We make surveying and site-layout instruments and sell them through dealers, who also repair them.
Building contractors want a robotic total station that one person runs from a tablet, away from the tripod.

1. Make 2,000 a year at a factory cost of no more than US$4,000.
2. Measure distance by laser, follow a prism, show a camera view and mark a point with visible light. Read angles to 3 arc seconds.
3. Turn endlessly about both axes at 115 degrees/s, make a half turn within 3 s, and yield when pushed by hand.
4. Keep readings true when the tripod settles by up to 4 arc minutes.
5. Include a detachable levelling base for a 5/8-11 UNC tripod screw. The coupling follows ISO 12858-3: three 11 mm pins on a 62 mm circle. The sight line must lie 196 mm above the coupling face, to match our targets. Show the ground point underneath.
6. Run 5.4 hours on one charge at a mean 13 W, with a battery change that needs no tools. Also run from an outside 12 V supply while turning.
7. Work by 2.4 GHz radio, and accept a clip-on controller that we'll design to suit.
8. Meet IP55 and work from -20 to +50 °C.
9. Weigh no more than 8 kg complete, and fit a case space 240 mm wide and 490 mm high, aerial fitted.
10. Survive a 210 N upward pull when carried by one hand.
11. Let dealers replace electronics with hand tools, without disturbing either axis.

We have milling, turning, grinding, assembly and optical benches. Regular suppliers do casting, forging, moulding, sheet metal, extrusions, printing, rubber, coatings and circuit assembly.

**Design reasoning**

## What three arc seconds and 196 mm demand

Three arc seconds is 14.5 µrad. At a read head 29 mm from the axis, that is 0.42 µm. Bearings, angle reading and tilt correction therefore set the layout.

The fixed sight line sets the height. The telescope's farthest corner sweeps about 104 mm from its axis, so the yoke's floor lies 108 mm below the axis. The remaining 88 mm holds base, azimuth drive, tilt sensor and floor.

| Choice | Taken | Alternative | Why it loses |
|---|---|---|---|
| Telescope support | Two uprights, bearing centres 115 mm apart | One arm | The telescope overhangs: its 20 N, 50 mm from the nearer bearing, puts 1 N m of bending into the arm. Two uprights share the load and support both ends |
| Axis drive | Direct motor | Worm and clutch | 0.01 mm of play at 30 mm radius is 69 arc seconds, and the clutch adds a wearing part |
| Main structure | Die castings | Milling from solid | The yoke's block, 140 x 126 x 239 mm, weighs 11.4 kg before cutting |
| Battery | Under the right cover | Under the yoke | The 24 mm pack doesn't fit the 88 mm stack |

## One drive for both axes

A half turn in 2.6 s at a top speed of 115 degrees/s needs 1.9 rad/s². About 5.5 kg turns, at an assumed 70 mm radius of gyration: 5.5 x 0.07² x 1.9 = 0.05 N m. The winding gives 0.17 N m/A x 0.9 A = 0.15 N m continuously, and 0.25 N m at 1.5 A.

An ironless winding stands between two magnet rings, 0.5 mm clear on each side. There is no gear or brake. A push just over 2.5 N at 100 mm radius overcomes the peak torque.

Both axes share motor, code disc, drive ring and servo board, which serves the cost aim. Two read heads face each disc, 180 degrees apart. With one head, a disc 0.01 mm off centre would err by 71 arc seconds.

The telescope needs balance. A brass block of 34 x 10 x 82 mm weighs 0.24 kg and sits 64 mm behind the axis: 0.15 N m. Without it, that moment would use up the motor's continuous torque.

## Bearings without play

The azimuth hub runs on a 6005 below and a 6002 above. A 120 N wave washer carries the 54 N turning weight and leaves 66 N of preload on the upper bearing. A 6002 and a 6004 carry the telescope, preloaded by 60 N. Both yoke bores are cut in one set-up, so they share an axis.

## Knowing which way is down

A pool of silicone oil on the fixed spindle is the level mirror. An f 30 mm lens returns a spot to an image sensor on the yoke. One arc second moves it 2 x 30 mm x 4.85 µrad = 0.29 µm, and four minutes move it 70 µm on a 2 mm sensor. The lens's flat face returns a second spot, so a shift of the board drops out.

## Three beams through one objective

Distance meter, tracker and green pointer share a 44 mm objective through a cross dichroic prism, so their beams are coaxial. The camera has its own lens 37.5 mm below, an offset that software must correct. Set screws tilt the two side modules on to the pointer's beam.

## Coupling, levelling and carrying

Three 10.98 mm pins enter 11.1 mm holes. A ring turned by a half turn of a knob enters their grooves, and a 115 N spring draws the instrument down. Only the tribrach hangs below the coupling, well under 1.6 kg; at three times its weight it pulls less than 47 N, so the joint stays shut. A laser in the spindle's nose marks the ground point.

The handle's pull acts 73 mm behind its mounting face. Each foot takes 105 N x 73 mm = 7.7 N m. With 17 mm from screw to lower edge, each M6 screw gains about 450 N, or 22 MPa on 20 mm².

## Materials and what their processes ask

| Pieces | Material | Process | What it asks |
|---|---|---|---|
| Yoke, telescope housing, hub, handle frame, tribrach body, foot plate, socket housing, drive rings | Aluminium A380 | Die casting | Draft; 0.5 mm of stock on principal machined faces |
| Spindle, trunnions | Stainless 420 | Turning, grinding | Journals ground |
| Centring pins, lock shaft | Stainless 303 | Turning | Cross holes made in a jig |
| Magnet holders, inner irons | Steel 11SMnPb30 | Turning, broaching | One key aligns both magnet rings |
| Optical core, objective cell, tilt hood | Aluminium 6061-T6 | Turning, milling | Seats true to each piece's optical axis |
| Covers, panels, telescope caps, grip | PC-ABS | Injection moulding | 2 to 2.3 mm walls, draft |
| Battery bay; door | PBT-GF30 V0; PBT-GF30 | Injection moulding | Side cores in the bay; hinge holes drilled in the door |
| Lock ring | Stainless 420 | Laser and bend | Bent first, then hardened; the ring stays flat |
| Gaskets | Foam | Die cutting | Flat sealing faces |
| Key mat | Silicone | Rubber moulding | Thin webs that flex |

At 2,000 a year, castings and mouldings spread their tools over enough sets. Turned pieces need no such tools.

Bearings, magnets, windings, discs, read heads, lenses, optical modules, battery, radio and slip rings are bought.

## Power that crosses turning joints

The battery and main electronics turn with the yoke. A flat slip ring brings in outside power and data from sockets on the fixed base. A 12-way capsule in the right trunnion feeds the telescope. Both windings stay on the yoke side, so their phase currents cross neither ring.

Battery and outside supply each reach the power board's main switch through a MOSFET with an ideal-diode controller. A plain diode would lose an estimated 2.5 W at the battery's 3.3 A peak and overheat if that lasted; at 10 mΩ each MOSFET loses at most 3.3² x 0.01 = 0.11 W. Every outside data pair, from the base's sockets or the controller's contacts, has its own surge array on that board.

Processor and power boards sit under opposite covers. Looms cross beneath the telescope, through slit grommets in the uprights' inner walls. Unlike leads at one edge of a board get unlike plugs.

## Keeping rain out

Cover foam is squeezed from 1.5 to 1 mm, a gap set by solid bosses. Silicone beads seal the telescope caps. Rain that passes the door's edge leaves by two drains outside the battery bay's seal.

## Building and repairing it

1. Build the azimuth unit on its base, through to the tilt sensor.
2. Build the telescope and collimate it with its boards running, before the caps close it.
3. Fit the front panel, then the azimuth unit from below, on a jig. Its drive ring and servo board pass the yoke's bore with at most 0.2 mm a side, and would catch if guided by hand. The base stands on the jig's slide by its centring pins, and a plug gauge first centres the yoke's bore over it.
4. Lower the telescope between the uprights and fit the trunnions from outside.
5. Add the elevation bearings and drive, boards, looms, rear panel, covers and handle.
6. Build the tribrach on its own, lock the instrument into it and calibrate.

Four screws release each side cover. Two M2 screws hold each read head on its drive ring, so the elevation servo board comes off without moving the heads, and a faulty head then lifts out. If it were bonded, the ring would have to be exchanged with it.

## Check against the brief

| Need | Verdict |
|---|---|
| 2,000 a year, US$4,000 | Not costed; castings and the shared drive serve it. Parts, tools and labour must be priced before release |
| Laser distance, prism tracking, camera, visible mark | Provided; performance to be tested |
| 3 arc seconds | To be tested |
| 115 degrees/s, half turn in 3 s | 2.6 s by calculation; to be tested with bearing drag |
| Endless turning, yields by hand | Endless turning met: no end stops, and slip rings carry the leads. Yielding to be tested; about 2.5 N at 100 mm |
| 4 minutes of settling | Spot stays on the sensor; accuracy to be tested |
| Tripod, pins, 196 mm sight line | Thread, pin sizes and height met; interchange under ISO 12858-3 to be tested |
| Ground point | Laser provided; aim to be tested |
| 5.4 h at 13 W | To be tested with a new, warm pack, for which the trade states run times: it just gives 10.8 V x 6.5 Ah / 13 W = 5.4 h. No reserve for cold or age, so it falls short at -20 °C, where the user must carry a spare pack. This stays open: pack and bay must grow, or the buyer must agree to the spare |
| Battery change without tools | Met: sprung latch and pull tab |
| Outside 12 V while turning | Provided; to be tested |
| Radio, clip-on controller | Radio to be tested; groove, notch and contacts provided |
| IP55, -20 to +50 °C | To be tested |
| 8 kg | Specified at 6.3 kg; 3 mm cast walls may bring 7.1 kg. To be weighed |
| 240 x 490 mm | Met: 214 x 437 mm, or 444 mm high with the foot screws fully raised |
| 210 N carrying pull | To be tested, for the castings and their threads; the screws gain only 22 MPa |
| Electronics replaced without disturbing an axis | Missed for the azimuth servo board and read heads, the tilt sensor's board, the ground-point laser and the flat slip ring, whose unit must come out and needs the jig to go back. The elevation read heads lift out once their servo board is off; after any exchange of a head, angles must be calibrated anew and tested. Telescope boards need a new cap seal. Before release, yoke and azimuth unit must be redrawn so that the azimuth parts come out with the axis left in place, for which the 88 mm stack leaves little room: the azimuth drive ring can't come off in the yoke, as it must rise 32 mm to clear the shaft's end and has 16 mm above it. The model doesn't have this yet |

design.py (build123d, millimetres) builds the pieces and their assembly, and ends with product, the parts list, where each made piece names the folder of its shop programs. Its other words: bodies: what moves as one, the first standing still; joins: how the copies of a body hold; joints: a tree, each at 0 in the pose drawn; after: joints that move first; holds_by: the pair that keeps a setting, or hand, or load; stops: copies that meet at the end of a range; couples: gears, screws, belts and cables; followers: pushed along until they touch; springs: their two ends; cables: drawn only; order: each copy with the way it comes from, and how far; show: about six seconds of the product at work; comes_out: pulls right out; pushed: stays until it is moved on; yearly: how many are made in a year; spec: the ratings, loads, sizes and flows of such a product; drives: what moves each axis; tools: tool points with their payload. Part 1 of 5:

FILE: design.py
"""Robotic total station: levelling tribrach, fixed base, yoke and telescope, with a direct drive on each axis."""

import functools
import math
from collections import namedtuple

from build123d import *


X, Y, Z = Vector(1, 0, 0), Vector(0, 1, 0), Vector(0, 0, 1)
PLAN, FRONT, SIDE = Plane.XY, Plane.XZ, Plane.YZ  # corners on them are (x, y), (x, z) and (y, z); FRONT rises toward -y
PITCH = {2: 0.4, 2.5: 0.45, 3: 0.5, 4: 0.7, 5: 0.8, 6: 1, 8: 1.25}
CLEAR = {2: 2.4, 2.5: 2.9, 3: 3.4, 4: 4.5, 6: 6.6}

# A set of like holes: where they start, the way out of the face, size and depth; a thread's pitch, a counterbore (d, depth), a countersink's diameter
Holes = namedtuple("Holes", "name points out d depth pitch counter sink reamed through flat", defaults=(0, None, 0, False, False, False))
# A turned piece: steps (d, from, to) outside and inside, a taper's d as a pair; threads (d, pitch, from, to, male); radii in place of the chamfers at its two ends
Turned = namedtuple("Turned", "out bore threads chamfer rounds", defaults=((), (), 0.3, (0, 0)))


def polar(radius, angle):
    return radius * math.cos(math.radians(angle)), radius * math.sin(math.radians(angle))


def circle(radius, angles, z):
    return [(*polar(radius, angle), z) for angle in angles]


def rect(u0, u1, v0, v1, radius=0):
    return [(u0, v0, radius), (u1, v0, radius), (u1, v1, radius), (u0, v1, radius)]


def turn(points, angle):
    c, s = polar(1, angle)
    return [(u * c - v * s, u * s + v * c, *rest) for u, v, *rest in points]


def tapped(name, points, out, d, depth, through=False, pitch=0):
    return Holes(name, points, out, d, depth, pitch or PITCH[d], through=through)


def drilled(name, points, out, d, depth, through=True, **more):
    return Holes(name, points, out, d, depth, through=through, **more)


def lean(length, degrees=1.0):
    """What a draft adds over a length."""
    return length * math.tan(math.radians(degrees))


# ---- Main sizes
DISH_Z = 55
AXIS_Z = DISH_Z + 196
CAST_WALL, SHELL_WALL, BOARD_T = 3, 2.3, 1.6
STOCK = 0.5  # on cast faces that are machined
GASKET_T, GASKET_GAP, GASKET_W = 1.5, 1, 3  # closed-cell foam, squeezed by a third
WASHER_T = 0.5  # sealing washers under the screws that pass a gasket
PIN_FIT = 0.03  # a pressed pin's hole is reamed so much under size

# ---- Tribrach
FOOT_R, FOOT_ANGLES = 63, (90, 210, 330)
PLATE_T, PLATE_DECK = 12, 8.5
PLATE_PLAN = [p for a in FOOT_ANGLES for p in turn([(74.6, -8.3, 1), (74.6, 8.3, 1), (*polar(67, 60), 135)], a)]
DISC_SCREWS = circle(28, (30, 150, 270), 0)
SPRING_T = 0.8
SPRING_PLAN = [p for a in FOOT_ANGLES for p in turn([(69.5, -7.5, 2), (69.5, -2.4, 0.5), (FOOT_R - 2.5, -2.4, 2.3), (FOOT_R - 2.5, 2.4, 2.3), (69.5, 2.4, 0.5), (69.5, 7.5, 2), (55, 15, 10), (*polar(46, 60), 80), (*turn([(55, -15)], 120)[0], 10)], a)]
CORNER_PAD, CORNER_PAD_H = [(59, -24.5, 1), (73.3, -7.6, 1), (73.3, 7.6, 1), (59, 24.5, 1), (59, 13.7, 1), (70.2, 7.9, 1.5), (70.2, -7.9, 1.5), (59, -13.7, 1)], 1.3  # raised round the end of each spring arm
LIFT_STOPS, LIFT_BOSS, LIFT_WASHER = circle(54, FOOT_ANGLES, PLATE_T + SPRING_T + 0.5), 6, (3.2, 9, 0.8)  # a washer on a boss stops each spring arm after 0.5 of lift
DISC_Z = PLATE_T + SPRING_T
TRIPOD_THREAD = (15.875, 25.4 / 11)  # 5/8-11 UNC of a survey tripod
CLAMP_DISC = Turned([(24, 0.5, DISC_Z), (73, DISC_Z, 14.5), ((73, 42), 14.5, 16.5)], [(TRIPOD_THREAD[0], 0.5, 16.5)], [(*TRIPOD_THREAD, 0.5, 16.5, False)])
DISC_HOLES = [drilled("screw holes", [(x, y, 15.9) for x, y, _ in DISC_SCREWS], Z, CLEAR[3], 3.1, counter=(6, 1.6))]
BALL_R, BALL_Z, BALL_ROUND, SCREW_TOP = 4, 11, 3.8, 50
BALL_SEAT = Turned([(11, 4, 9)])  # hardened, with the radial V-groove in which a ball end sits, greased
GROOVE_Z = BALL_Z - 2 * BALL_R + BALL_ROUND * (2 - math.sqrt(2))
KNOB_D, KNOB_Z, KNOB_H, KNOB_RIBS = 37, 18, 11, 6
FOOT_SCREW = Turned([(2 * BALL_R, BALL_Z - BALL_R, PLATE_T + 0.4), (4.5, PLATE_T + 0.4, 14.4), (8, 14.4, 23), (7, 23, SCREW_TOP)], threads=[(7, 0.75, 24.5, SCREW_TOP, True)], rounds=(BALL_ROUND, 0))
FOOT_SCREW_HOLES = [tapped("stop screw", [(0, 0, SCREW_TOP)], Z, 4, 7.2)]  # its head meets the bush's thread after 7 mm
BODY_Z, BODY_TOP, BODY_DECK = 34.5, 56.5, 51
BUSH_D = 12
FOOT_BUSH = Turned([(17.5, 27, BODY_Z), (BUSH_D - 0.04, BODY_Z, BODY_TOP - 0.3), (8.9, BODY_TOP - 0.3, BODY_TOP + 1.2), (10, BODY_TOP + 1.2, 62)], [(7, 27, 43), (7.2, 43, 62)], [(7, 0.75, 27, 43, False), (10, 0.75, BODY_TOP + 1.2, 62, True)])
BUSH_CAP = Turned([(13.5, BODY_TOP, 66)], [(10, BODY_TOP, 63.3), (9.25, 63.3, 64.6)], [(10, 0.75, BODY_TOP, 63.3, False)], rounds=(0, 1))
BODY_PLAN = [p for a in FOOT_ANGLES for p in turn([(50.7, -14, 8), (FOOT_R + 13, -13, 12.5), (FOOT_R + 13, 13, 12.5), (50.7, 14, 8), (*polar(64.3, 60), 51)], a)]
BODY_ROOM = [p for a in FOOT_ANGLES for p in turn([(47.8, -12, 2), (53, -8.5, 2), (53, 8.5, 2), (47.8, 12, 2), (*polar(60, 60), 47.5)], a)]
BUBBLE_AT, BUBBLE_D = (-62.5, -2), 16
# The level rocks on a pivot on its pocket's floor; three screws from below draw it down, and set it true to the dish
BUBBLE_FLOOR, BUBBLE_SEAT, BUBBLE_PLAY, BUBBLE_PIVOT, BUBBLE_H = 47, 44.5, 0.6, 1, 10.5
BUBBLE_SCREWS = circle(5.5, (0, 120, 240), BUBBLE_PIVOT)
BUBBLE_LOBE = [(-40, -30, 1), (-40, 18, 1), (-75.5, 11, 12), (-75.5, -14, 12), (-61, -30, 1)]
BUBBLE_ROOM = [(-44, -17, 2), (-44, 13, 2), (-72, 8, 9), (-72, -12.5, 9), (-63, -21, 2)]
BUBBLE_WEB = rect(-74, -57.5, -10.5, 12)  # ties the level's boss to the wall
PIN_R, PIN_D, PIN_PLAY = 31, 11, 0.1  # three centring pins, after ISO 12858-3
PIVOT_D, RING_Z, RING_T, RING_FLOAT = 30, 46.9, 2, 0.3  # the lock ring turns on a boss under the dish, and floats on it under a wave spring
RETAINER_Z = RING_Z - RING_FLOAT  # the boss is milled to this height from the dish
LOCK_X, LOCK_Y, LOCK_THROW = 6, (-57, -47.3), 3.2
LOCK_D, CRANK_T, CRANK_PIN, CRANK_SEAT, LOCK_WASHER = 7, 6.2, (4, 10), 4.4, 0.5  # ring, centring pins and lock shaft are greased
TAB_Y, TAB_W, TAB_END, TAB_SLOT, BEND_R = -38, 16, 25.5, (CRANK_PIN[0] + 0.6, 2 * LOCK_THROW + CRANK_PIN[0] + 1.2), 3  # the lock ring's tab, which the crank pin moves
LOCK_ANGLE = 9.5
KNOB_SEAT = CRANK_T + LOCK_WASHER + LOCK_Y[1] - LOCK_Y[0]
LOCK_SHAFT = Turned([(13, 0, CRANK_T), (LOCK_D - 0.04, CRANK_T, KNOB_SEAT), (6, KNOB_SEAT, KNOB_SEAT + 6.5)], chamfer=0.2)  # along -y from its head
LOCK_HOLES = [drilled("crank pin hole", [(LOCK_THROW, 0, 0)], -Z, CRANK_PIN[0] - PIN_FIT, CRANK_SEAT, through=False, reamed=True)]
STOP_PIN, STOP_PIN_AT, LEDGE = (3, 8), (-2, 0, CRANK_T / 2), (7.2, 10.8, -42)  # it meets a ledge of the body at each end of the knob's half turn
KNOB_PIN, KNOB_PIN_AT = (2, 12), 3.5  # through knob and shaft
LOCK_CROSS_HOLES = [
    drilled("stop pin hole", [(-LOCK_SHAFT.out[0][0] / 2, 0, STOP_PIN_AT[2])], -X, STOP_PIN[0] - PIN_FIT, 4.5, through=False, reamed=True),
    drilled("knob pin hole", [(0, 3, KNOB_SEAT + KNOB_PIN_AT)], Y, KNOB_PIN[0] + 0.05, 6),
]
WING, WING_T = [(-14.5, -4.6, 2.5), (0, -7.6, 25), (14.5, -4.6, 2.5), (14.5, 6, 2.5), (-14.5, 6, 2.5)], 9
WING_ARROW = [(-2, 1.5), (0, -2), (2, 1.5)]  # it points down when the lock is shut
SECURING_X = 5.5  # the screw in the wing is drawn back; turned in, its dog point enters the body and secures the shut lock
WING_HOLES = [tapped("securing screw", [(SECURING_X, 0, WING_T)], Z, 3, WING_T, through=True), drilled("knob pin hole", [(0, 6, KNOB_PIN_AT)], Y, KNOB_PIN[0] - 0.05, 13.6)]
RETAINER_SCREWS = circle(11.5, (30, 150, 270), RETAINER_Z)
PLATE_HOLES = [tapped("disc screws", [(x, y, PLATE_T) for x, y, _ in DISC_SCREWS], Z, 3, 10, through=True), tapped("lift stops", LIFT_STOPS, Z, 3, LIFT_STOPS[0][2] - 1.5, through=True)]
BODY_HOLES = [
    drilled("pin holes", circle(PIN_R, FOOT_ANGLES, DISH_Z), Z, PIN_D + PIN_PLAY, 6, reamed=True),
    drilled("centre hole", [(0, 0, DISH_Z)], Z, 15, DISH_Z - RETAINER_Z + STOCK),
    drilled("bush seats", circle(FOOT_R, FOOT_ANGLES, BODY_TOP), Z, BUSH_D, BODY_TOP - BODY_Z, reamed=True),
    tapped("retainer screws", [(x, y, DISH_Z) for x, y, _ in RETAINER_SCREWS], Z, 3, DISH_Z - RETAINER_Z + STOCK, through=True),
    drilled("level screws", [(BUBBLE_AT[0] + x, BUBBLE_AT[1] + y, BUBBLE_FLOOR) for x, y, _ in BUBBLE_SCREWS], Z, CLEAR[2], BUBBLE_FLOOR - BUBBLE_SEAT),
    drilled("lock shaft bore", [(LOCK_X, LOCK_Y[0], BODY_Z)], -Y, LOCK_D, LOCK_Y[1] - LOCK_Y[0], reamed=True),
    drilled("hole for the securing screw", [(LOCK_X + SECURING_X, LOCK_Y[0], BODY_Z)], -Y, 2.2, 2.5, through=False),
]

# ---- Direct drive, the same on both axes; heights count from the face that carries the winding
SHAFT_D, NECK_D, NECK_H = 15, 41, 20
TOP_BEARING, TOP_BEARING_AT = (15, 32, 9), 7  # 6002
WEB, WEB_T, DISC_AT, NUT_AT, SHAFT_END, BOARD_AT = 21, 2, 25, 27, 32.3, 33.5
MAGNETS = (6, 20)
OUTER_MAGNET, WINDING, INNER_MAGNET = (61, 67), (55.6, 60), (48.6, 54.6)  # inside and outside diameters
WINDING_FOOT, WINDING_SCREWS = (73.9, 3), circle(33.3, (30, 150, 270), 0)
RING_R, RING_WALL, DECK, COLLAR = 39.5, (74.2, 79.8), (27.9, 30.5), (39, 42, 37.8)  # the drive ring's deck carries the read heads, and its collar the tilt sensor
RING_SCREWS, RING_DOWELS, SERVO_SCREWS = circle(RING_R, (0, 120, 240), 0), circle(RING_R, (45, 225), 0), circle(RING_R, (45, 135, 225, 315), 0)
RING_DOWEL, DOWEL_FIT = (2.5, 8), 0.02  # pressed into hub and housing by so much, and so loose in the drive ring
LEAD_ANGLES, LEAD_AT, LEAD_SLOT = (68, 90), 4.2, 6.5  # the leads of the slip ring and of the winding leave through slots in the foot of the drive ring
KEY, KEYSEAT, KEYWAY_TO = (3, 3, 6), 1.8, SHAFT_D / 2 + 1.4  # DIN 6885
# Holder and inner iron sit on the same key under the same nut; each magnet ring is bonded with its first pole on the keyway
MAGNET_HOLDER = Turned([(72, MAGNETS[0], DISC_AT), (30, DISC_AT, NUT_AT)], [(OUTER_MAGNET[1] + 0.1, MAGNETS[0], MAGNETS[1]), (65, MAGNETS[1], WEB + WEB_T), (SHAFT_D + 0.02, WEB + WEB_T, NUT_AT)])
INNER_IRON = Turned([(INNER_MAGNET[0] - 0.06, MAGNETS[0], WEB + WEB_T)], [(43.6, MAGNETS[0], WEB), (SHAFT_D + 0.02, WEB, WEB + WEB_T)])
ROTOR_SPACER = Turned([(19.5, TOP_BEARING_AT + TOP_BEARING[2], WEB)], [(SHAFT_D + 0.05, TOP_BEARING_AT + TOP_BEARING[2], WEB)])
HEAD_R, HEAD, HEAD_SEAT = 29, (12, 10), 2.1  # two read heads, 180 degrees apart; the corner radius of their seats
HEAD_FLANGE, HEAD_SCREW_X = (24, 6, 0.8), 9.3  # the screws end within the deck, clear of the code disc
HEAD_SCREWS = [(x, side * HEAD_R, DECK[1]) for side in (-1, 1) for x in (-HEAD_SCREW_X, HEAD_SCREW_X)]
HOOD_SCREWS, RING_BOSS = circle(22, (45, 135, 225, 315), 0), 5  # in bosses on the collar, which stand in notches of the servo board
RING_BELOW = [drilled("dowels", RING_DOWELS, -Z, RING_DOWEL[0] + DOWEL_FIT, 4.5, through=False, reamed=True), drilled("screw holes", RING_SCREWS, -Z, CLEAR[2.5], DECK[1])]
RING_ABOVE = [
    tapped("board screws", [(x, y, BOARD_AT) for x, y, _ in SERVO_SCREWS], Z, 2.5, 5.3),
    tapped("hood screws", [(x, y, COLLAR[2]) for x, y, _ in HOOD_SCREWS], Z, 2.5, 5.6),
    tapped("read head screws", HEAD_SCREWS, Z, 2, DECK[1] - DECK[0], through=True),
]

# ---- Axis 1
BASE_D, BASE_FLOOR = 86, 61
BASE = Turned([(BASE_D, DISH_Z, 77)], [(16, DISH_Z, BASE_FLOOR), (75, BASE_FLOOR, 73), (83.6, 73, 77)])
PIN_SEAT, PIN_CONE = DISH_Z + 1.2, (0.7, 25)  # each pin stands in a bored seat of the base; height and slope of its cone, which begins 0.4 under the open ring
PIN_GROOVE, RING_SLOT = 6.5, 7
CENTRING_PIN = Turned(
    [
        ((9, PIN_D - 0.02), 42, 45), (PIN_D - 0.02, 45, RING_Z - PIN_CONE[0]), ((PIN_D - 0.02, PIN_D - 2 * PIN_CONE[0] / lean(1, PIN_CONE[1])), RING_Z - PIN_CONE[0], RING_Z), (PIN_GROOVE, RING_Z, 49.8),
        (PIN_D - 0.02, 49.8, PIN_SEAT), (4.2, PIN_SEAT, PIN_SEAT + 1), (5, PIN_SEAT + 1, BASE_FLOOR),
    ],
    threads=[(5, 0.5, PIN_SEAT + 1, BASE_FLOOR, True)],
)  # the lock ring rides up the cone under the groove
PIN_HOLES = [drilled("hole for a tommy bar", [(PIN_D / 2, 0, 52.4)], X, 2.5, PIN_D)]
HUB_Z, HUB_SEAT, DRIVE_Z, SKIRT_Z = 78, 82, 84, 66
# Both outer rings are pressed into the warmed hub, so tightly that they still grip at 50 C; their seats are bored in one chucking.
# The upper bearing locates the axis. The inner ring of the main one slides, steel on steel, on a journal that is ground to match it within 0.002; a wave washer under it preloads both
MAIN_BEARING, MAIN_BEARING_Z, HUB_FITS = (25, 47, 12), 66, (0.03, 0.025)  # 6005; the interference of the lower and of the upper seat
CIRCLIP_T, CIRCLIP_GROOVE, CIRCLIP_FORM = 1.2, (33.7, 1.3), (3.2, 5.4, 6.6, 2.5)  # DIN 472 for 32, under the upper bearing; width, lug, gap and plier hole
TOP_BEARING_Z, SPINDLE_FLANGE = DRIVE_Z + TOP_BEARING_AT, 65
HUB_D, HUB_PILOT, SKIRT_D = 116, 85, 95
VESSEL_THREAD_Z, VESSEL_SEAT, VESSEL_SEAT_H = DRIVE_Z + 20, 9, 3  # the seat is bored in one chucking with the journals, and centres the oil vessel on the axis
VESSEL_SEAT_Z = DRIVE_Z + SHAFT_END - VESSEL_SEAT_H
PLUMMET, PLUMMET_LEAD_Z = (8, 46, 60), 63  # the laser plummet looks down from the nose of the spindle, through tribrach and tripod screw
# Its upper end is bedded in silicone in a short land, and three set screws aim its lower end until the spot stands still while the base is turned under the held yoke.
# In the field the spot is checked with the base in each of its three places in the tribrach
NOSE_OF_SPINDLE, PLUMMET_ROOM, PLUMMET_LAND, PLUMMET_BARREL = 13, 8.6, 3, PLUMMET[0] - 0.05
PLUMMET_ANGLES, PLUMMET_SCREW_Z, PLUMMET_SCREW = (30, 150, 270), 48.5, (2, 2.5)
PLUMMET_HOLES = [tapped("plummet screw", circle(NOSE_OF_SPINDLE / 2, [a], PLUMMET_SCREW_Z), Vector(*polar(1, a)), 2, (NOSE_OF_SPINDLE - PLUMMET_ROOM) / 2, through=True) for a in PLUMMET_ANGLES]
SPINDLE = Turned(
    [(NOSE_OF_SPINDLE, PLUMMET[1], 56), (15.98, 56, BASE_FLOOR), (50, BASE_FLOOR, SPINDLE_FLANGE), (MAIN_BEARING[0], SPINDLE_FLANGE, HUB_Z), (19.5, HUB_Z, TOP_BEARING_Z), (SHAFT_D, TOP_BEARING_Z, DRIVE_Z + SHAFT_END)],
    [(PLUMMET_ROOM, PLUMMET[1], PLUMMET[2] - PLUMMET_LAND), (PLUMMET[0], PLUMMET[2] - PLUMMET_LAND, PLUMMET[2]), (6.8, PLUMMET[2], VESSEL_THREAD_Z), (8, VESSEL_THREAD_Z, VESSEL_SEAT_Z), (VESSEL_SEAT, VESSEL_SEAT_Z, DRIVE_Z + SHAFT_END)],
    [(SHAFT_D, 1, DRIVE_Z + NUT_AT - 1, DRIVE_Z + SHAFT_END, True), (8, 1.25, VESSEL_THREAD_Z, VESSEL_SEAT_Z, False)],
)
SPINDLE_SCREWS, SLIP_SCREWS = circle(19.5, (45, 135, 225, 315), DISH_Z), circle(33, (0, 180), DISH_Z)
SPINDLE_HOLES = [tapped("flange screws", [(x, y, BASE_FLOOR) for x, y, _ in SPINDLE_SCREWS], -Z, 3, 4, through=True)]
SPINDLE_PORT = [drilled("lead of the plummet", [(0, 25, PLUMMET_LEAD_Z)], Y, 2.5, 22)]
PRELOAD_WASHER, TOP_SEAT = (25.4, 31.6), TOP_BEARING[1] - HUB_FITS[1]
HUB = Turned(
    [(HUB_D, SKIRT_Z, HUB_SEAT), (HUB_PILOT - 0.03, HUB_SEAT, DRIVE_Z), (NECK_D, DRIVE_Z, DRIVE_Z + NECK_H - 3)],
    [
        (MAIN_BEARING[1] - HUB_FITS[0], MAIN_BEARING_Z, HUB_Z), (41, HUB_Z, HUB_Z + 1), (TOP_SEAT, HUB_Z + 1, TOP_BEARING_Z - CIRCLIP_T),
        (CIRCLIP_GROOVE[0], TOP_BEARING_Z - CIRCLIP_T, TOP_BEARING_Z - CIRCLIP_T + CIRCLIP_GROOVE[1]), (TOP_SEAT, TOP_BEARING_Z - CIRCLIP_T + CIRCLIP_GROOVE[1], DRIVE_Z + NECK_H - 3),
    ],
)
HUB_CAST = [
    (22.95, SKIRT_Z), (27.2, SKIRT_Z), (27.8, HUB_Z, 0.5), (37.5, HUB_Z, 0.4), (37.9, 73.7), (41, 73.7), (41.3, HUB_Z, 0.6), (43.9, HUB_Z, 0.6), (44.4, SKIRT_Z), (45.8, SKIRT_Z), (SKIRT_D / 2 - 0.25, SKIRT_Z + 2.4), (SKIRT_D / 2, HUB_Z, 0.6),
    (58.6, HUB_Z), (58.4, HUB_SEAT + STOCK), (43.1, HUB_SEAT + STOCK, 0.6), (42.95, DRIVE_Z + STOCK), (21.3, DRIVE_Z + STOCK, 0.6), (20.9, 101.5), (15.55, 101.5), (15.25, 78.5), (19.6, 78.5, 0.6), (20.2, 77.5), (22.6, 77.5, 0.6),
]  # (r, z) as cast, with a bevel on the skirt
HUB_SCREWS, HUB_DOWEL = circle(53, (55, 125, 235, 305), HUB_SEAT), circle(52, (270,), HUB_SEAT)
BRUSH_SCREWS, HUB_LEAD = circle(33, (0, 180), DRIVE_Z), circle(33, LEAD_ANGLES[:1], DRIVE_Z)
HUB_HOLES = [
    tapped("winding screws", [(x, y, DRIVE_Z) for x, y, _ in WINDING_SCREWS], Z, 2.5, 6, through=True),
    tapped("ring screws", [(x, y, DRIVE_Z) for x, y, _ in RING_SCREWS], Z, 2.5, 5.6),
    drilled("ring dowels", [(x, y, DRIVE_Z) for x, y, _ in RING_DOWELS], Z, RING_DOWEL[0] - DOWEL_FIT, RING_DOWEL[1] / 2, through=False, reamed=True),
    drilled("slip ring screws", BRUSH_SCREWS, Z, CLEAR[2.5], 6, counter=(5.5, 2.7)),
    drilled("slip ring lead", HUB_LEAD, Z, 7, 6),
    drilled("yoke screws", HUB_SCREWS, Z, CLEAR[4], 4),
    drilled("dowel", HUB_DOWEL, Z, 3 - PIN_FIT, 4, reamed=True),
]
SLIP_RING, SLIP_SPLIT = (57, 74), 66  # flat slip ring round the hub's boss
SOCKET_ANGLE, SOCKET_Z, SOCKET_TOP = 20, 62.3, 72.5  # the socket housing lies between two foot screws
SOCKET_SIDE = [(49.2, 57), (55, 57), (69.5, 70), (69.6, SOCKET_TOP), (49.2, SOCKET_TOP), (49, 65.5)]
SOCKET_W, SOCKET_EARS, EAR_Z = 34, (-32, 32), 62.8
SOCKET_OUT = Vector(13, 0, -14.5).normalized()
SOCKETS = [(62.25, y, 63.5) for y in (-8, 8)]
SOCKET_LEAD, LEAD_NOTCH = 4.5, (BASE.bore[1][0] / 2, 8)  # the leads of the slip ring come down in a notch of the base's wall
FUSE = (rect(52.5, 63.5, -3.5, 3.5, 2), SOCKET_TOP - 3, SOCKET_TOP)  # under the lid, behind the two sockets and midway between them
SOCKET_HOLES = [
    tapped("sockets", SOCKETS, SOCKET_OUT, 8, 3.5, through=True, pitch=0.75),
    drilled("lead hole", [(BASE_D / 2, 0, SOCKET_Z)], -X, SOCKET_LEAD, 9),
    *[drilled("ear", circle(BASE_D / 2 + 2.5, [a], EAR_Z), Vector(*polar(1, a)), CLEAR[2.5], 2.6) for a in SOCKET_EARS],
]
BASE_HOLES = [
    drilled("spindle and slip ring screws", SPINDLE_SCREWS + SLIP_SCREWS, -Z, CLEAR[3], 6, sink=7.12),
    tapped("centring pins", circle(PIN_R, FOOT_ANGLES, PIN_SEAT), -Z, 5, BASE_FLOOR - PIN_SEAT, through=True, pitch=0.5),
]
BASE_PORTS = [
    drilled("lead hole", circle(BASE_D / 2, [SOCKET_ANGLE], SOCKET_Z), Vector(*polar(1, SOCKET_ANGLE)), SOCKET_LEAD, 6.5, through=False),
    *[tapped("ear screw", circle(BASE_D / 2, [SOCKET_ANGLE + a], EAR_Z), Vector(*polar(1, SOCKET_ANGLE + a)), 2.5, 5.6, through=True) for a in SOCKET_EARS],
]

# ---- Tilt sensor
# An autocollimator of f 30, folded by a prism, looks down at the oil. Its point lamp and its image sensor lie in the focal plane: the spot is 0.04 across, and moves 0.29 um for a second of tilt.
# The bare flat face of the lens returns a second spot, 0.8 away. Tilt is read between the two, so a shift of board, lamp or prism drops out.
VESSEL_Z, HOOD_Z, OIL = DRIVE_Z + SHAFT_END, DRIVE_Z + COLLAR[2], (1.1, 2.5)
POOL_D, VESSEL_D = 32, 36  # the pool is so wide that the meniscus at its wall leaves its middle flat
TILT_LENS, TILT_LEDGE, TILT_STOP, LENS_LEAN = (6, 15.5, 0, 1.8), 4.4, 4, 0.7  # the lens lies with its flat face on the ledge round the stop
TILT_PRISM, TILT_FLOOR, TILT_FACE = 8, 6.5, 28.7  # the prism is bonded against the rear wall of its pocket; the board's back lies at y = -TILT_FACE
TILT_AXIS, TILT_LAMP, TILT_SENSOR = TILT_FLOOR + TILT_PRISM / 2, (-1.8, 0), (1.8, 0.4)  # the height of the folded axis; places on the board
WINDOW, WINDOW_AT, WINDOW_TILT = (34, 1), 6.4, 4  # the window stays clear of the oil's meniscus, and leans, so that its reflections circle 4.2 from the spot, outside the 2 x 2 sensor
TILT_VESSEL = Turned([(8, -11, -4.5), (6.3, -4.5, -2.5), (VESSEL_SEAT - 0.03, -2.5, 0), (VESSEL_D, 0, 8.6)], [(POOL_D, OIL[0], 8.6)], [(8, 1.25, -11, -4.5, True)], chamfer=0.2)
HOOD_ROOF, HOOD_FLANGE, HOOD_H = 3.6, 5, TILT_FLOOR + TILT_PRISM + 0.2
TILT_HOOD = Turned([(COLLAR[0] - 0.02, -1.5, 0), (49, 0, HOOD_FLANGE + 0.3), (64, HOOD_FLANGE + 0.3, HOOD_H)], [(VESSEL_D + 1, -1.5, HOOD_ROOF)])  # the arm is milled from its widest step
HOOD_ARM, LIGHT_WAY = rect(-12.5, 12.5, -TILT_FACE, 7.5, 1), rect(-6.5, 6.5, -35, -7, 4.1)
TILT_POCKET = rect(-TILT_PRISM / 2 - 0.03, TILT_PRISM / 2 + 0.03, -14, TILT_PRISM / 2, 2.6)
TILT_SCREWS = [(x, 0) for x in (-9.5, 9.5)]
HOOD_HOLES = [
    drilled("reliefs for the prism's corners", [(x, 3, HOOD_H) for x in (-3, 3)], Z, 4, HOOD_H - TILT_FLOOR, through=False, flat=True),
    drilled("stop", [(0, 0, TILT_FLOOR)], Z, TILT_STOP, TILT_FLOOR - HOOD_ROOF),
    drilled("hood screws", [(x, y, HOOD_FLANGE) for x, y, _ in HOOD_SCREWS], Z, CLEAR[2.5], HOOD_FLANGE),
]
HOOD_END = [tapped("board screws", [(x, -TILT_FACE, TILT_AXIS) for x, _ in TILT_SCREWS], -Y, 2.5, 5.5)]

# ---- Yoke
YOKE_X, YOKE_Y, YOKE_Z = 70, 63, 78
GAP_X, GAP_Z = 40, 143
NOTCH_Y, NOTCH_Z, YOKE_TOP = -27, 291.5, 317  # the handle's feet stand in a notch of each upright
YOKE_SIDE = [(-YOKE_Y, YOKE_Z, 0.5), (YOKE_Y, YOKE_Z, 0.5), (YOKE_Y, 245, 600), (61, 307, 16), (20, 314.5, 250), (NOTCH_Y + 12, YOKE_TOP - 0.12, 100), (NOTCH_Y, YOKE_TOP, 0), (NOTCH_Y, NOTCH_Z, 0.5), (-56.5, NOTCH_Z - 0.5, 1), (-YOKE_Y, 215, 700)]
BEVEL_X, BEVEL_Z, BEVEL_DEEP = 50, (140, 168, 181), 5  # the bevel round the foot of the gap
FACET = (50, 65, 137, 2.6)  # beside the front panel: from x, to x at the bottom, its top, its depth
SWEEP_FACET = (197, 0.077, 8)  # along the gap, on the front of each upright and of the handle's foot: where it begins, its lean, and its angle to the front
POCKET_X, LOW_POCKET_X, POCKET_Z = GAP_X + CAST_WALL, 47.8, 87.5
SKIRT_ROOM = [(-67, 60, 8), (-67, -59.8, 3), (-49, -57.2, 4), (-30, -60, 20), (30, -60, 20), (49, -57.2, 4), (67, -59.8, 3), (67, 60, 8)]  # under the floor
TUNNEL, TUNNEL_Y = rect(-43.3, 43.3, 88, 138, 4), -58.5  # the room for the azimuth drive
FLOOR_NOTCH = rect(-4, 23, 30, 52, 4)  # lets the leads of the azimuth drive pass as it goes in
PANEL_WINDOW, LOOM_WINDOW = rect(-34, 34, 93, 132, 4), rect(4, 33, 118.5, 135.5, 4)
LOOM_Y, LOOM_Z, LOOM_HOLES = (10, 18.5, 27), (129.5, 129.5, 124.5), (4.2, 4.8, 4.8)  # three looms pass the grommet in each window
COVER_SCREWS = [(-47, 277), (49, 294), (-48, 97), (48, 97)]
BOARD_POSTS, POST_X = [(y, z) for y in (-42, 42) for z in (111, 195)], 57
RADIO_POSTS, BRIDGE_POSTS, BRIDGE_X = [(0, 289), (34, 289)], [(y, AXIS_Z) for y in (-31, 31)], 63
TRUNNION_BORE, PAD_X, BOSS_X = 42, 49, 58
HOUSING_SCREWS = circle(29, (90, 210, 330), 0)  # on the elevation housing
HANDLE_SCREW = (59, 309)
PANEL_LUGS, LUG_Z = [(x, -68.3) for x in (-41, 41)], (81.3, 87.3)  # the front panel's lower screws come from below
PANEL_SCREWS, REAR_SCREWS = [(x, 132.5) for x in (-39.5, 39.5)], [(x, z) for x in (-49, 49) for z in (91, 135.5)]
YOKE_BELOW = [tapped("hub screws", HUB_SCREWS, -Z, 4, 6.2, through=True), drilled("dowel", HUB_DOWEL, -Z, 3, 6.2, reamed=True)]
YOKE_SIDES = {
    side: [
        tapped("cover screws", [(side * (YOKE_X - 1), y, z) for y, z in COVER_SCREWS], side * X, 3, 8),
        tapped("board screws", [(side * POST_X, y, z) for y, z in BOARD_POSTS + RADIO_POSTS * (side > 0)], side * X, 2.5, 6),
        tapped("bridge screws", [(BRIDGE_X, y, z) for y, z in BRIDGE_POSTS], X, 2.5, 7) if side > 0 else tapped("housing screws", [(-PAD_X, u, AXIS_Z - v) for u, v, _ in HOUSING_SCREWS], -X, 3, 6.4),
    ]
    for side in (-1, 1)
}
YOKE_ENDS = [
    tapped("handle screws", [(side * HANDLE_SCREW[0], NOTCH_Y, HANDLE_SCREW[1]) for side in (-1, 1)], -Y, 6, 11),
    drilled("front panel screws", [(x, -YOKE_Y, z) for x, z in PANEL_SCREWS], -Y, 3.2, YOKE_Y + TUNNEL_Y),
    tapped("front panel lugs", [(x, y, LUG_Z[0]) for x, y in PANEL_LUGS], -Z, 2.5, LUG_Z[1] - LUG_Z[0], through=True),
    tapped("rear panel screws", [(x, YOKE_Y, z) for x, z in REAR_SCREWS], Y, 3, 6.8),
]

# ---- Side covers, battery bay and antenna
COVER_X, COVER_EDGE, SEAM_Z = YOKE_X + GASKET_GAP, 7, 304
CROWN = [(94.5, 65), (99, 118, 250), (99, 200, 1500), (95.5, 312, 500), (86.5, 418)]  # covers and handle caps share this outer curve
COVER_SIDE = [(-63.4, 75, 12), (63.4, 75, 12), (63.4, 245, 600), (61.4, 307.4, 17), (20, 314.9, 250), (-54.6, 318.8, 12), (-63.4, 215, 700)]
COVER_LEAN, COVER_CHIN = 2.6, 5  # how far the sides, and the underside besides, lean in toward the crown
COVER_SEAT = 92  # the screw heads' seats
COVER_PAD, COVER_PAD_H = rect(-25, 25, 87, 102, 3), 0.9  # raised under the door
DOOR_SIDE, DOOR_X = rect(-42, 42, 114.2, 253.5, 4), (96, 101.8)
DOOR_WINDOW, DOOR_SKIN = [*rect(-42.5, 42.5, 112.1, 254, 2)[:2], *rect(-42.5, 42.5, 112.1, 254, 4.2)[2:]], 1.5  # the tighter lower corners let the door swing
HINGE_X, HINGE_Z, EAR_Y, EAR_R, HINGE_PIN = 96.6, 118, (26, 36), 3.2, (3, 20)
KNUCKLES = [(21, EAR_Y[0] - 0.5), (EAR_Y[1] + 0.4, 41)]  # one on each side of an ear
HEEL, HEEL_X, SILL_RIBS = rect(-KNUCKLES[0][1], KNUCKLES[0][1], HINGE_Z - 9, 116.1), (HINGE_X - 3.5, 95.6), (-22, -11, 0, 11, 22)  # behind the cover; it meets the ribs under the bay's sill when the door lies level
DOOR_SEAL_T, DOOR_SEAL_GAP = 3, 1.8  # foam between the bay's rim and a rib of the door; the play of latch and hinge widens the gap
BAY_FRAME, BAY_X, BAY_ROOM = rect(-45, 45, 108, 258.5, 4), (70, 86, 92.5), rect(-37, 37, 125, 240, 2)  # floor, flange and rim
DOOR_DRAINS = [rect(*sorted(side * y for y in EAR_Y), BAY_FRAME[0][1], HINGE_Z, 1) for side in (-1, 1)]  # a notch under each ear lets rain out of the frame round the bay
BAY_SCREWS = [(y, z) for y in (-49.6, 49.6) for z in (135, 230)]
BATTERY, BATTERY_X = (24, 73, 114), BAY_X[0] + 2  # six 18650 cells lie across it, in walls of 1.2; board, contacts and key groove take a layer of 3.2 on the floor's side
PULL_TAB = (16, 150, 185)  # width, root and end
BAY_KEY, BAY_KEY_H = rect(19, 21, 135, 165, 0.9), 3  # a rib that enters a groove of the pack, so that a pack put in wrongly stands proud
BATTERY_PAD, BATTERY_PAD_T, PAD_SEAT = rect(-9, 9, 212, 232, 2), 4, BATTERY_X + BATTERY[0] + 3  # foam on ribs of the door, which keeps the pack on its contacts
BATTERY_GRIP, BATTERY_GRIP_T = rect(77, 89, -15, 15, 2), 1.5  # foam on the bay's roof, which keeps the pack in while the door is open
CONTACT_WINDOW = rect(-12, 12, 226, 234, 1)
DOOR_HOLES = [drilled("hinge", [(HINGE_X, side * 42, HINGE_Z)], side * Y, HINGE_PIN[0] + 0.1, 42 - KNUCKLES[0][0]) for side in (-1, 1)]
BAY_HOLES = [drilled("hinge", [(HINGE_X, side * EAR_Y[1], HINGE_Z)], side * Y, HINGE_PIN[0] + 0.05, EAR_Y[1] - EAR_Y[0]) for side in (-1, 1)]
BARB_X, BARB_TOP, BARB_RAMP = 94.9, 255.2, (3.5, 25)  # the face that catches behind the cover; length and slope of the lead-in
BUTTON, BUTTON_X, LATCH_TRAVEL = rect(-9, 9, 245, 255.7, 1), (101.9, 104.2), 2
BOLT, BOLT_X, BOLT_NECK, NECK_END = rect(-11, 11, 243.6, 251.3), (95.7, 100.2), rect(-4, 4, 248.2, 250.8), 103
BARB_W, BARB_ROOT = 14, 247.4  # its width, and the underside of its root
# A steel keeper, screwed to two inserts in the door, lies over the bolt's greased wings and takes the closing load; the button only slides the bolt
KEEPER_X, KEEPER_T, KEEPER_SCREWS, KEEPER_INSERT = BOLT_X[0] - 0.1, 1, [(y, 247) for y in (-14.8, 14.8)], (3, 4)
KEEPER = [(-18, 243.8, 1), (18, 243.8, 1), (18, 251.3, 1), *[(side * (BARB_W / 2 + 0.3), z, 0.5) for side, z in ((1, 251.3), (1, 245.1), (-1, 245.1), (-1, 251.3))], (-18, 251.3, 1)]
LATCH_SPRING, SPRING_AT, SPRING_FITTED = (3, 0.35), (98.6, 0, BAY_ROOM[2][1] + 1.6), 6.4  # outside and wire
ANTENNA_AT, POD_W, SHELF = (104.8, 15), 21, (302.4, 305.6)  # the faces between which the antenna's socket clamps the pod
ANTENNA_WASHER, ANTENNA_FLAT = (6.4, 12, 1), 2.7  # the socket's shank has a flat
ANTENNA_PLATE, ANTENNA_PLATE_T = rect(-6, 6, -7.7, 7.7, 1.5), 2  # under the shelf, between the pod's walls; it spreads the load and keeps the socket from turning
FLANGE_Z = SHELF[1] + ANTENNA_WASHER[2]
POD_HOLES = [drilled("antenna socket", [(*ANTENNA_AT, SHELF[1])], Z, 6.5, SHELF[1] - SHELF[0])]
POD_FRONT = [(92, 319), (92, 265), (109, 273, 3), (112, 283, 20), (114.3, 309, 1)]
GROMMET_X = 96.35  # the outer face of the cover where the antenna's lead passes
# The pod is bonded all round on a spigot of the cover, which takes the antenna's leverage and seals the seam; three screws draw it down
POD_SPIGOT, SPIGOT_X, SPIGOT_WALL = rect(ANTENNA_AT[1] - 8.2, ANTENNA_AT[1] + 8.2, 270.5, SHELF[0], 1), 98.5, 1.5
POD_SCREWS, POD_SEAT, POD_LEAD = [(ANTENNA_AT[1] + y, z) for y, z in ((0, 277.5), (-6, 291.3), (6, 291.3))], 93.5, (ANTENNA_AT[1], 284.8)
POD_DRAIN = (99, 2.5)  # to this x, and so high: a notch in the rear wall lets rain out of the antenna's recess
ANTENNA = [(0, 7), (3.175, 7), (3.175, 0), (5.5, 0), (5.5, 9), (6.4, 9), (6.4, 20), (6, 20), (6, 21), (6.5, 21), (6.7, 37), (6.3, 37.5), (6.8, 38), (7, 68), *[p for z in (77, 80, 83) for p in ((6.4, z), (6, z + 0.5), (6.3, z + 1))], (3.7, 128.5, 3.3), (0, 128.5)]

# ---- Front and rear panels
PANEL, PANEL_Y = [(-49.5, 77, 2), (49.5, 77, 2), (49.5, 139, 6), (-49.5, 139, 6)], -74
PANEL_HOLES = [drilled("lower screws", [(x, y, 77) for x, y in PANEL_LUGS], -Z, CLEAR[2.5], LUG_Z[0] - 77, counter=(5.4, 2.2))]
DISPLAY_AT, DISPLAY = (13, 118), (34, 23)
KEY_SIZE, KEY_PITCH, KEY_Z = (10, 7), 13.5, 92.5
KEYS = [(DISPLAY_AT[0] + k * KEY_PITCH, KEY_Z) for k in (-1, 0, 1)]
KEY_ROW, MAT_RIM, MAT_BEAD = (2 * KEY_PITCH + KEY_SIZE[0], KEY_SIZE[1]), 2.2, (1, 0.6)  # width and height of the bead on the rim, which alone is squeezed
DISPLAY_BOARD, DISPLAY_BOARD_Y = rect(-30, 35, 82, 134, 2), -66.8
DISPLAY_SCREWS = [(-12, 86), (-12, 130), (-26, 108), (31.5, 101.5)]
REAR_SIDE, REAR_X = [(YOKE_Y + GASKET_GAP, YOKE_Z), (84, 78.6, 3), (92, 85, 3), (73, 141.2, 3), (YOKE_Y + GASKET_GAP, 141.6)], 55
REAR_CONTACTS, CONTACT_Y, REAR_SEAT = [(x, 98) for x in (-24, 24)], 82, 67  # for a clip-on controller
CONTACT_STRIP, CONTACT_PITCH = (20, 6, 8), 3.6
HOOK_GROOVE, CATCH_NOTCH, GROOVE_DEEP = rect(-42, 42, 66.3, 69.3, 1), rect(-12, 12, 77, 80.5, 1), 2  # the controller hooks in above and latches below
REAR_BAND, REAR_BAND_H = [(-43, 115, 1), (-9, 115, 1), (-8, 118.5, 1), (8, 118.5, 1), (9, 115, 1), (43, 115, 1), (43, 138, 1), (-43, 138, 1)], 1.2  # raised along the top

# ---- Handle
LEG_X, BAR_Y = 59, (43.5, 48)
LEG_SIDE = [(-56.3, NOTCH_Z + 0.8, 1), (NOTCH_Y, NOTCH_Z + 0.3, 0), (NOTCH_Y, 358, 14), (BAR_Y[1], 378, 0), (BAR_Y[1], 409, 0), (-49, 383, 26)]
HANDLE_GAP = [(GAP_X, 280), (GAP_X, 319), (LEG_X, 348), (LEG_X, 420)]
HANDLE_SEAT = -48
CAP_SIDE = [(-58.8, 270, 9), (NOTCH_Y - 0.3, 270, 9), (NOTCH_Y - 0.3, 357.5, 14), (44, 376.6, 30), (65.2, 377.6, 11), (65.2, 410.7, 11), (44, 411.5, 30), (-49.2, 384, 26)]
CAP_BEVEL = (4, 1.4)  # length and depth; it leads each cap down to the grip
CAP_SCREWS, CAP_SEAT = [(-35, 368), (28, 389)], 84.8
GRIP_X, GRIP_Z, GRIP_SEAT = (58, 55.7), 388, 33.5
GRIP_FRONT = [(BAR_Y[0], 377), (BAR_Y[0], 407), (31, 405, 10), (30, 377.6, 11)]
GRIP_BACK = [(BAR_Y[1], 411), (BAR_Y[1], 377.2), (65, 377.8, 10.5), (64.6, 410.4, 10.5)]
CHEEK_X, GRIP_BLEND = 55.6, 3
GRIP_PEGS = [(-40, 393), (40, 393)]
HANDLE_HOLES = [
    tapped("cap screws", [(side * YOKE_X, y, z) for y, z in CAP_SCREWS], side * X, 3, 6.2) for side in (-1, 1)
]

# ---- Axis 2; the trunnions count outward from the telescope's middle plane
SCOPE_PAD, TRUNNION_FLANGE, TRUNNION_PILOT, PILOT_X, PAD_BACK = 34.5, (40, 4), 16, 29.5, 26.5
DRIVE_X = PAD_X + 5
SEAL_CORD, SEAL_SEAT = 2, (21.2, 1.6)  # an O-ring round each pilot; diameter and depth of its seat
TRUNNION_SCREWS = circle(15.5, (45, 135, 225, 315), SCOPE_PAD + TRUNNION_FLANGE[1])
TRUNNION_ROOT = [(TRUNNION_PILOT - 0.02, PILOT_X, SCOPE_PAD), (TRUNNION_FLANGE[0], SCOPE_PAD, SCOPE_PAD + TRUNNION_FLANGE[1])]
DRIVE_TRUNNION = Turned(
    [*TRUNNION_ROOT, (19.5, SCOPE_PAD + TRUNNION_FLANGE[1], DRIVE_X + TOP_BEARING_AT), (SHAFT_D, DRIVE_X + TOP_BEARING_AT, DRIVE_X + SHAFT_END)],
    [(6.8, PILOT_X, DRIVE_X + SHAFT_END)],
    [(SHAFT_D, 1, DRIVE_X + NUT_AT - 1, DRIVE_X + SHAFT_END, True)],
)
SIDE_BEARING, SIDE_BEARING_X = (20, 42, 12), 43.5  # 6004
CONTACT_FLANGE, CONTACT_SHOULDER = (39, 41.5), 24  # diameter and outer face of the flange, in which the screws' heads are sunk

CONTACT_TRUNNION = Turned(
    [TRUNNION_ROOT[0], (CONTACT_FLANGE[0], SCOPE_PAD, CONTACT_FLANGE[1]), (CONTACT_SHOULDER, CONTACT_FLANGE[1], SIDE_BEARING_X), (SIDE_BEARING[0], SIDE_BEARING_X, 62)],
    [(7.5, PILOT_X, 42), (13, 42, 62)],
    [(SIDE_BEARING[0], 1, 54.5, 62, True)],
)
TRUNNION_HOLES = [drilled("flange screws", TRUNNION_SCREWS, Z, CLEAR[3], TRUNNION_FLANGE[1])]
CONTACT_HOLES = [drilled("flange screws", [(x, y, CONTACT_FLANGE[1]) for x, y, _ in TRUNNION_SCREWS], Z, CLEAR[3], CONTACT_FLANGE[1] - SCOPE_PAD, counter=(6, CONTACT_FLANGE[1] - TRUNNION_SCREWS[0][2]))]
# A cup, set to its depth with a gauge and bonded in the yoke's bore, follows the flange's rim, its face and the shoulder with a grease-filled gap: a labyrinth that doesn't rub
LABYRINTH_X, LABYRINTH_GAP, LABYRINTH_END = 36, 0.3, 0.5
LABYRINTH_RING = Turned(
    [(TRUNNION_BORE - 0.04, LABYRINTH_X, SIDE_BEARING_X - LABYRINTH_END)],
    [(CONTACT_FLANGE[0] + 2 * LABYRINTH_GAP, LABYRINTH_X, CONTACT_FLANGE[1] + LABYRINTH_END), (CONTACT_SHOULDER + 2 * LABYRINTH_GAP, CONTACT_FLANGE[1] + LABYRINTH_END, SIDE_BEARING_X - LABYRINTH_END)],
    chamfer=0.2,
)
CAPSULE_PLUG = (4.6, 1.7, 31, 35)  # on the slip ring's rotor: diameter, flat, from and to; its socket is wired before the telescope is shut
ELEVATION_HOUSING = Turned(
    [(TRUNNION_BORE - 0.02, -11, -5), (84, -5, 0), (NECK_D, 0, NECK_H + 0.4)],
    [(20.1, -11, -5), (27, -5, TOP_BEARING_AT), (TOP_BEARING[1], TOP_BEARING_AT, 14.3), (34.25, 14.3, 15.5), (35, 15.5, NECK_H + 0.4)],
    [(35, 0.75, 15.5, NECK_H + 0.4, False)],
)  # its mouth is a greased gap seal round the trunnion
HOUSING_HOLES = [
    tapped("winding and ring screws", WINDING_SCREWS + RING_SCREWS, Z, 2.5, 5, through=True),
    drilled("ring dowels", RING_DOWELS, Z, RING_DOWEL[0] - DOWEL_FIT, 5, reamed=True),
    drilled("yoke screws", HOUSING_SCREWS, Z, CLEAR[3], 5, counter=(6, 2.5)),
]
BEARING_RING = Turned([(35, 16, 20)], [(28, 16, 20)], [(35, 0.75, 16, 20, True)])
BEARING_RING_HOLES = [drilled("spanner holes", circle(15.6, (0, 180), 20), Z, 1.5, 2, through=False)]
AXIS_SPRING = (34.5, 41)  # between the bridge and the outer ring of the 6004; it loads both bearings of the axis
BRIDGE_T, CAPSULE_SCREWS = 3, circle(9.5, (0, 180), 0)
BRIDGE_HOLES = [
    tapped("capsule screws", [(x, y, BRIDGE_T) for x, y, _ in CAPSULE_SCREWS], Z, 2.5, BRIDGE_T, through=True),
    drilled("bridge screws", [(y, 0, BRIDGE_T) for y, _ in BRIDGE_POSTS], Z, CLEAR[2.5], BRIDGE_T),
]

# ---- Telescope; its origin lies where the axes cross
SCOPE_ROWS = [(0, 35.3, 77.5), (43, 33.9, 75.1), (86, 30.6, 68.6)]  # z, half width, half length
SCOPE_TOP, SCOPE_CROWN, SCOPE_EDGE = 84.5, (150, 380), 4
CAP_PAD, CAP_PAD_H = rect(-12.5, 12.5, -30, 30, 3), 0.3  # a flat pad on each crown
BAND_Z, TONGUE, CAP_GAP = 41, (26, 20, 51.5), 0.3
SCOPE_ROOM = rect(-30.8, 30.8, -71.3, 71.3, 2)
NOSE_Y, NOSE_D, BEZEL_D, BEZEL_Y, CELL_D = -80, 66, 61, -92, 53
CAMERA_Z, CAMERA_FRAME = -37.5, (16.5, -48, -87)  # half width, lower edge, face
CAMERA_SEAT = 71.55  # the camera is turned until its view is level, and locked by a ring against the inside of the wall
COLUMNS = [(x, y) for x in (-27.5, 27.5) for y in (-45, 45)]
CORE_Y, CORE_SCREWS, CORE_FLAT, CORE_PILOT = -14, [(-19.7, 0), (19.7, 0)], 19, 32
REAR_PAD, REAR_PAD_Y, REAR_PLATE_SCREWS = rect(-26, 26, -20, 20, 7), 78, [(0, -14), (0, 14)]
SCOPE_CAP_SCREWS, SHIELD_T, SCOPE_WALL = [(16, -54), (-16, 54)], 2, 2
SCOPE_CAP_SEAT = BAND_Z + SHIELD_T + 2.5  # of the screws' heads
SCOPE_POSTS, SCOPE_POST_H = [(x, y) for x in (-21, 21) for y in (-34, 34)], 6
WEIGHT, WEIGHT_Y, WEIGHT_SCREWS = (34, 10), 64, (-7, 7)  # balances the objective
SCOPE_FRONT = [
    drilled("core screws", [(x, CORE_Y, z) for x, z in CORE_SCREWS], -Y, CLEAR[3], 5),
    tapped("camera", [(0, NOSE_Y, CAMERA_Z)], -Y, 12, 8.5, through=True, pitch=0.5),
]
SCOPE_REAR = [
    drilled("driver holes", [(x, REAR_PAD_Y, z) for x, z in CORE_SCREWS], Y, 8, 6.8),
    tapped("plate screws", [(x, REAR_PAD_Y, z) for x, z in REAR_PLATE_SCREWS], Y, 2.5, 4.3),
]
SCOPE_SIDES = {side: [tapped("trunnion screws", [(side * SCOPE_PAD, u, v) for u, v, _ in TRUNNION_SCREWS], side * X, 3, 4.8)] for side in (-1, 1)}
SCOPE_ENDS = [tapped("shield screws", [(x, y, side * BAND_Z) for x, y in COLUMNS], side * Z, 2.5, 7) for side in (-1, 1)]
# The optics count forward along the sight line, so their heights are -y
OBJECTIVE_D, OBJECTIVE_AT, OBJECTIVE = 44, 72, (54, -190, 14.5)  # the radii of its faces and its thickness
CELL_SEAL, CELL_GROOVE, CELL_LEAD_IN = (50.5, 1.5), (CELL_D - 2.4, 75, 77), 0.7  # an O-ring
OBJECTIVE_CELL = Turned(
    [(48, 62.6, 68.5), (46.8, 68.5, 70), (CELL_D - 0.03, 70, CELL_GROOVE[1]), CELL_GROOVE, (CELL_D - 0.03, CELL_GROOVE[2], -NOSE_Y + 0.2), (BEZEL_D, -NOSE_Y + 0.2, 90), ((BEZEL_D, 57), 90, -BEZEL_Y)],
    [(40.5, 62.6, OBJECTIVE_AT), (OBJECTIVE_D + 0.08, OBJECTIVE_AT, 79.5), (45.25, 79.5, 81), (46, 81, 87.5), ((47, 52), 87.5, -BEZEL_Y)],
    [(48, 0.75, 62.6, 68.5, True), (46, 0.75, 81, 87.5, False)],
)
LENS_RING_AT, LENS_RING_SLOT = 81.55, (1.5, 1)  # two slots for its spanner
LENS_RING = Turned([(46, LENS_RING_AT, LENS_RING_AT + 4.5)], [((40, 42.5), LENS_RING_AT, LENS_RING_AT + 4.5)], [(46, 0.75, LENS_RING_AT, LENS_RING_AT + 4.5, True)], chamfer=0.2)
CORE_END, CORE_FLAT_END = 11, 57.5
OPTICAL_CORE = Turned(
    [(CORE_PILOT - 0.03, CORE_END, -CORE_Y), (47, -CORE_Y, 58), (52, 58, 70)],
    [(14, CORE_END, 45.5), (26, 45.5, 56), (40, 56, 60), (47.25, 60, 61.5), (48, 61.5, 70)],
    [(48, 0.75, 61.5, 70, False)],
)
PRISM, PRISM_AT, PRISM_PLAY = 20, 36, 0.06  # the prism is bonded against the floor and the rear wall of its pocket
PRISM_RELIEFS, RELIEF_D = [(x, PRISM_AT + z) for x in (-8.3, 8.3) for z in (-8.3, 8.3)], 6  # they free its edges
# Each relay lens stands 50 short of the objective's focus, so that its module works in a parallel beam. It lies on shims, 0 to 3 thick in steps of 0.1,
# which are chosen on a collimator for that channel's colour before the lens is bonded; the middle of that range is drawn
RELAY_LENS, RELAY_AT, RELAY_SHIM = (25, -25.84, 0, 2), 11.3, (18, 25, 1.5)
# Each module stands on three set screws and is drawn down by three cap screws; these tilt its beam on to the pointer's
MODULE_SCREWS, MODULE_GAP, MODULE_FLANGE = [(0, -15.5), (-9, 15.5), (9, 15.5)], 0.8, 3
MODULE_JACKS = [(x, -y) for x, y in MODULE_SCREWS]
# A key reaches all six with the boards on and running: the front ones through the shield's notch, the rear ones through holes in shield and board
KEY_WAYS, KEY_WAY_D = [(x, y - PRISM_AT) for x, y in MODULE_SCREWS + MODULE_JACKS if y > 0], 3.2
ROD_X, ROD, POSTS, SCREW_AT = 10, (3, 50), [(0, -12.5), (-8, 10)], (9, 8.5)  # focus unit: guide rods, posts and lead screw round the sight line, greased
CORE_REAR = [
    tapped("housing screws", [(x, z, -CORE_Y) for x, z in CORE_SCREWS], -Z, 3, 8),
    tapped("posts", [(x, y, CORE_END) for x, y in POSTS], -Z, 3, 7),
    drilled("guide rods", [(side * ROD_X, 0, CORE_END) for side in (-1, 1)], -Z, 3 - PIN_FIT, 6, through=False, reamed=True),
]
CORE_PORT = [drilled("light path to the tracker", [(0, -CORE_FLAT, PRISM_AT)], -Y, 18, CORE_FLAT - PRISM / 2)]
CORE_FLATS = {
    side: [
        tapped("front module screw", [(x, side * CORE_FLAT, PRISM_AT - y) for x, y in MODULE_SCREWS[:1]], side * Y, 2.5, 6, through=True),
        tapped("rear module screws", [(x, side * CORE_FLAT, PRISM_AT - y) for x, y in MODULE_SCREWS[1:]], side * Y, 2.5, 5),
    ]
    for side in (-1, 1)
}
FOCUS_T, FOCUS_TRAVEL, MOUNT_T, CELL_FOOT = 18, 11, 5, -8.5
MOUNT_AT = CORE_END - FOCUS_T - 2 * FOCUS_TRAVEL
FOCUS_PLAN = [(-13.8, CELL_FOOT, 2), (13.8, CELL_FOOT, 2), (13.8, 12.3, 4), (5.5, 12.3, 3), (3, 8.2, 4), (-3, 8.2, 3), (-6, 4, 4), (-13.8, 4, 3)]
FOCUS_HOLES = [
    drilled("bore for the guiding rod", [(ROD_X, 0, FOCUS_T)], Z, ROD[0] + 0.05, FOCUS_T, reamed=True),
    drilled("wide bore, whose side alone meets the other rod", [(-ROD_X, -0.48, FOCUS_T)], Z, ROD[0] + 1, FOCUS_T, reamed=True),
    Holes("lead screw", [(*SCREW_AT, FOCUS_T)], Z, 3, FOCUS_T, PITCH[3], counter=(4, 12), through=True),
    drilled("lens seat", [(0, 0, FOCUS_T)], Z, 10.5, FOCUS_T, counter=(12.1, 5)),
]
PLUNGER_HOLES = [tapped("ball plungers", [(side * ROD_X, CELL_FOOT, FOCUS_T / 2) for side in (-1, 1)], -Y, 3, -CELL_FOOT - 0.3)]  # they hold the cell against one side of each rod
MOUNT_PLAN = [(-5, -17, 3), (5, -17, 3), (14.3, -4, 4), (14.3, 14, 4), (-12.5, 14, 4), (-14.3, -4, 4)]
MOUNT_HOLES = [
    drilled("rod seats", [(side * ROD_X, 0, MOUNT_T) for side in (-1, 1)], Z, 3.02, MOUNT_T, reamed=True),
    drilled("post screws", [(x, y, MOUNT_T) for x, y in POSTS], Z, CLEAR[3], MOUNT_T),
    tapped("pointer", [(0, 0, MOUNT_T)], Z, 10, MOUNT_T, through=True, pitch=0.5),
    tapped("motor", [(*SCREW_AT, MOUNT_T)], Z, 7, MOUNT_T, through=True, pitch=0.5),
]
SHIELD_PLAN = [(-30.4, -69, 2), (-11, -69, 1), (-11, -40, 3), (11, -40, 3), (11, -69, 1), (30.4, -69, 2), (30.4, 69.5, 2), (-30.4, 69.5, 2)]
SHIELD_WAY = rect(-16, 16, 40, 49, 3)  # for the looms
SHIELD_HOLES = [drilled("clinch nuts", [(x, y, SHIELD_T) for x, y in SCOPE_CAP_SCREWS + SCOPE_POSTS], Z, 4.2, SHIELD_T)]
CLINCH_NUT = [(4.2, -0.9, 0), (6.3, 0, 1.5)]
WEIGHT_HOLES = {side: [tapped("shield screws", [(x, 0, side * BAND_Z) for x in WEIGHT_SCREWS], side * Z, 3, 7.5)] for side in (-1, 1)}

# ---- Boards: outline and screw holes, parts on +z
SIDE_BOARD_Z = sum(z for _, z in BOARD_POSTS) / len(BOARD_POSTS)
SIDE_BOARD, SIDE_BOARD_HOLES = rect(-46, 46, -46, 46, 2), [(y, z - SIDE_BOARD_Z) for y, z in BOARD_POSTS]
SCOPE_BOARD, SCOPE_BOARD_HOLES = rect(-25, 25, -38, 38, 2), [(x, y, 2.7) for x, y in SCOPE_POSTS] + [(x, y, KEY_WAY_D) for x, y in KEY_WAYS]
TILT_BOARD = rect(-14, 24, -10.4, 5.2, 1.5)
SERVO_BOARD_D, SERVO_BOARD_BORE, SERVO_BOARD_NOTCH = 84.6, COLLAR[1] + 1, RING_BOSS + 1
VOLTS = 10.8
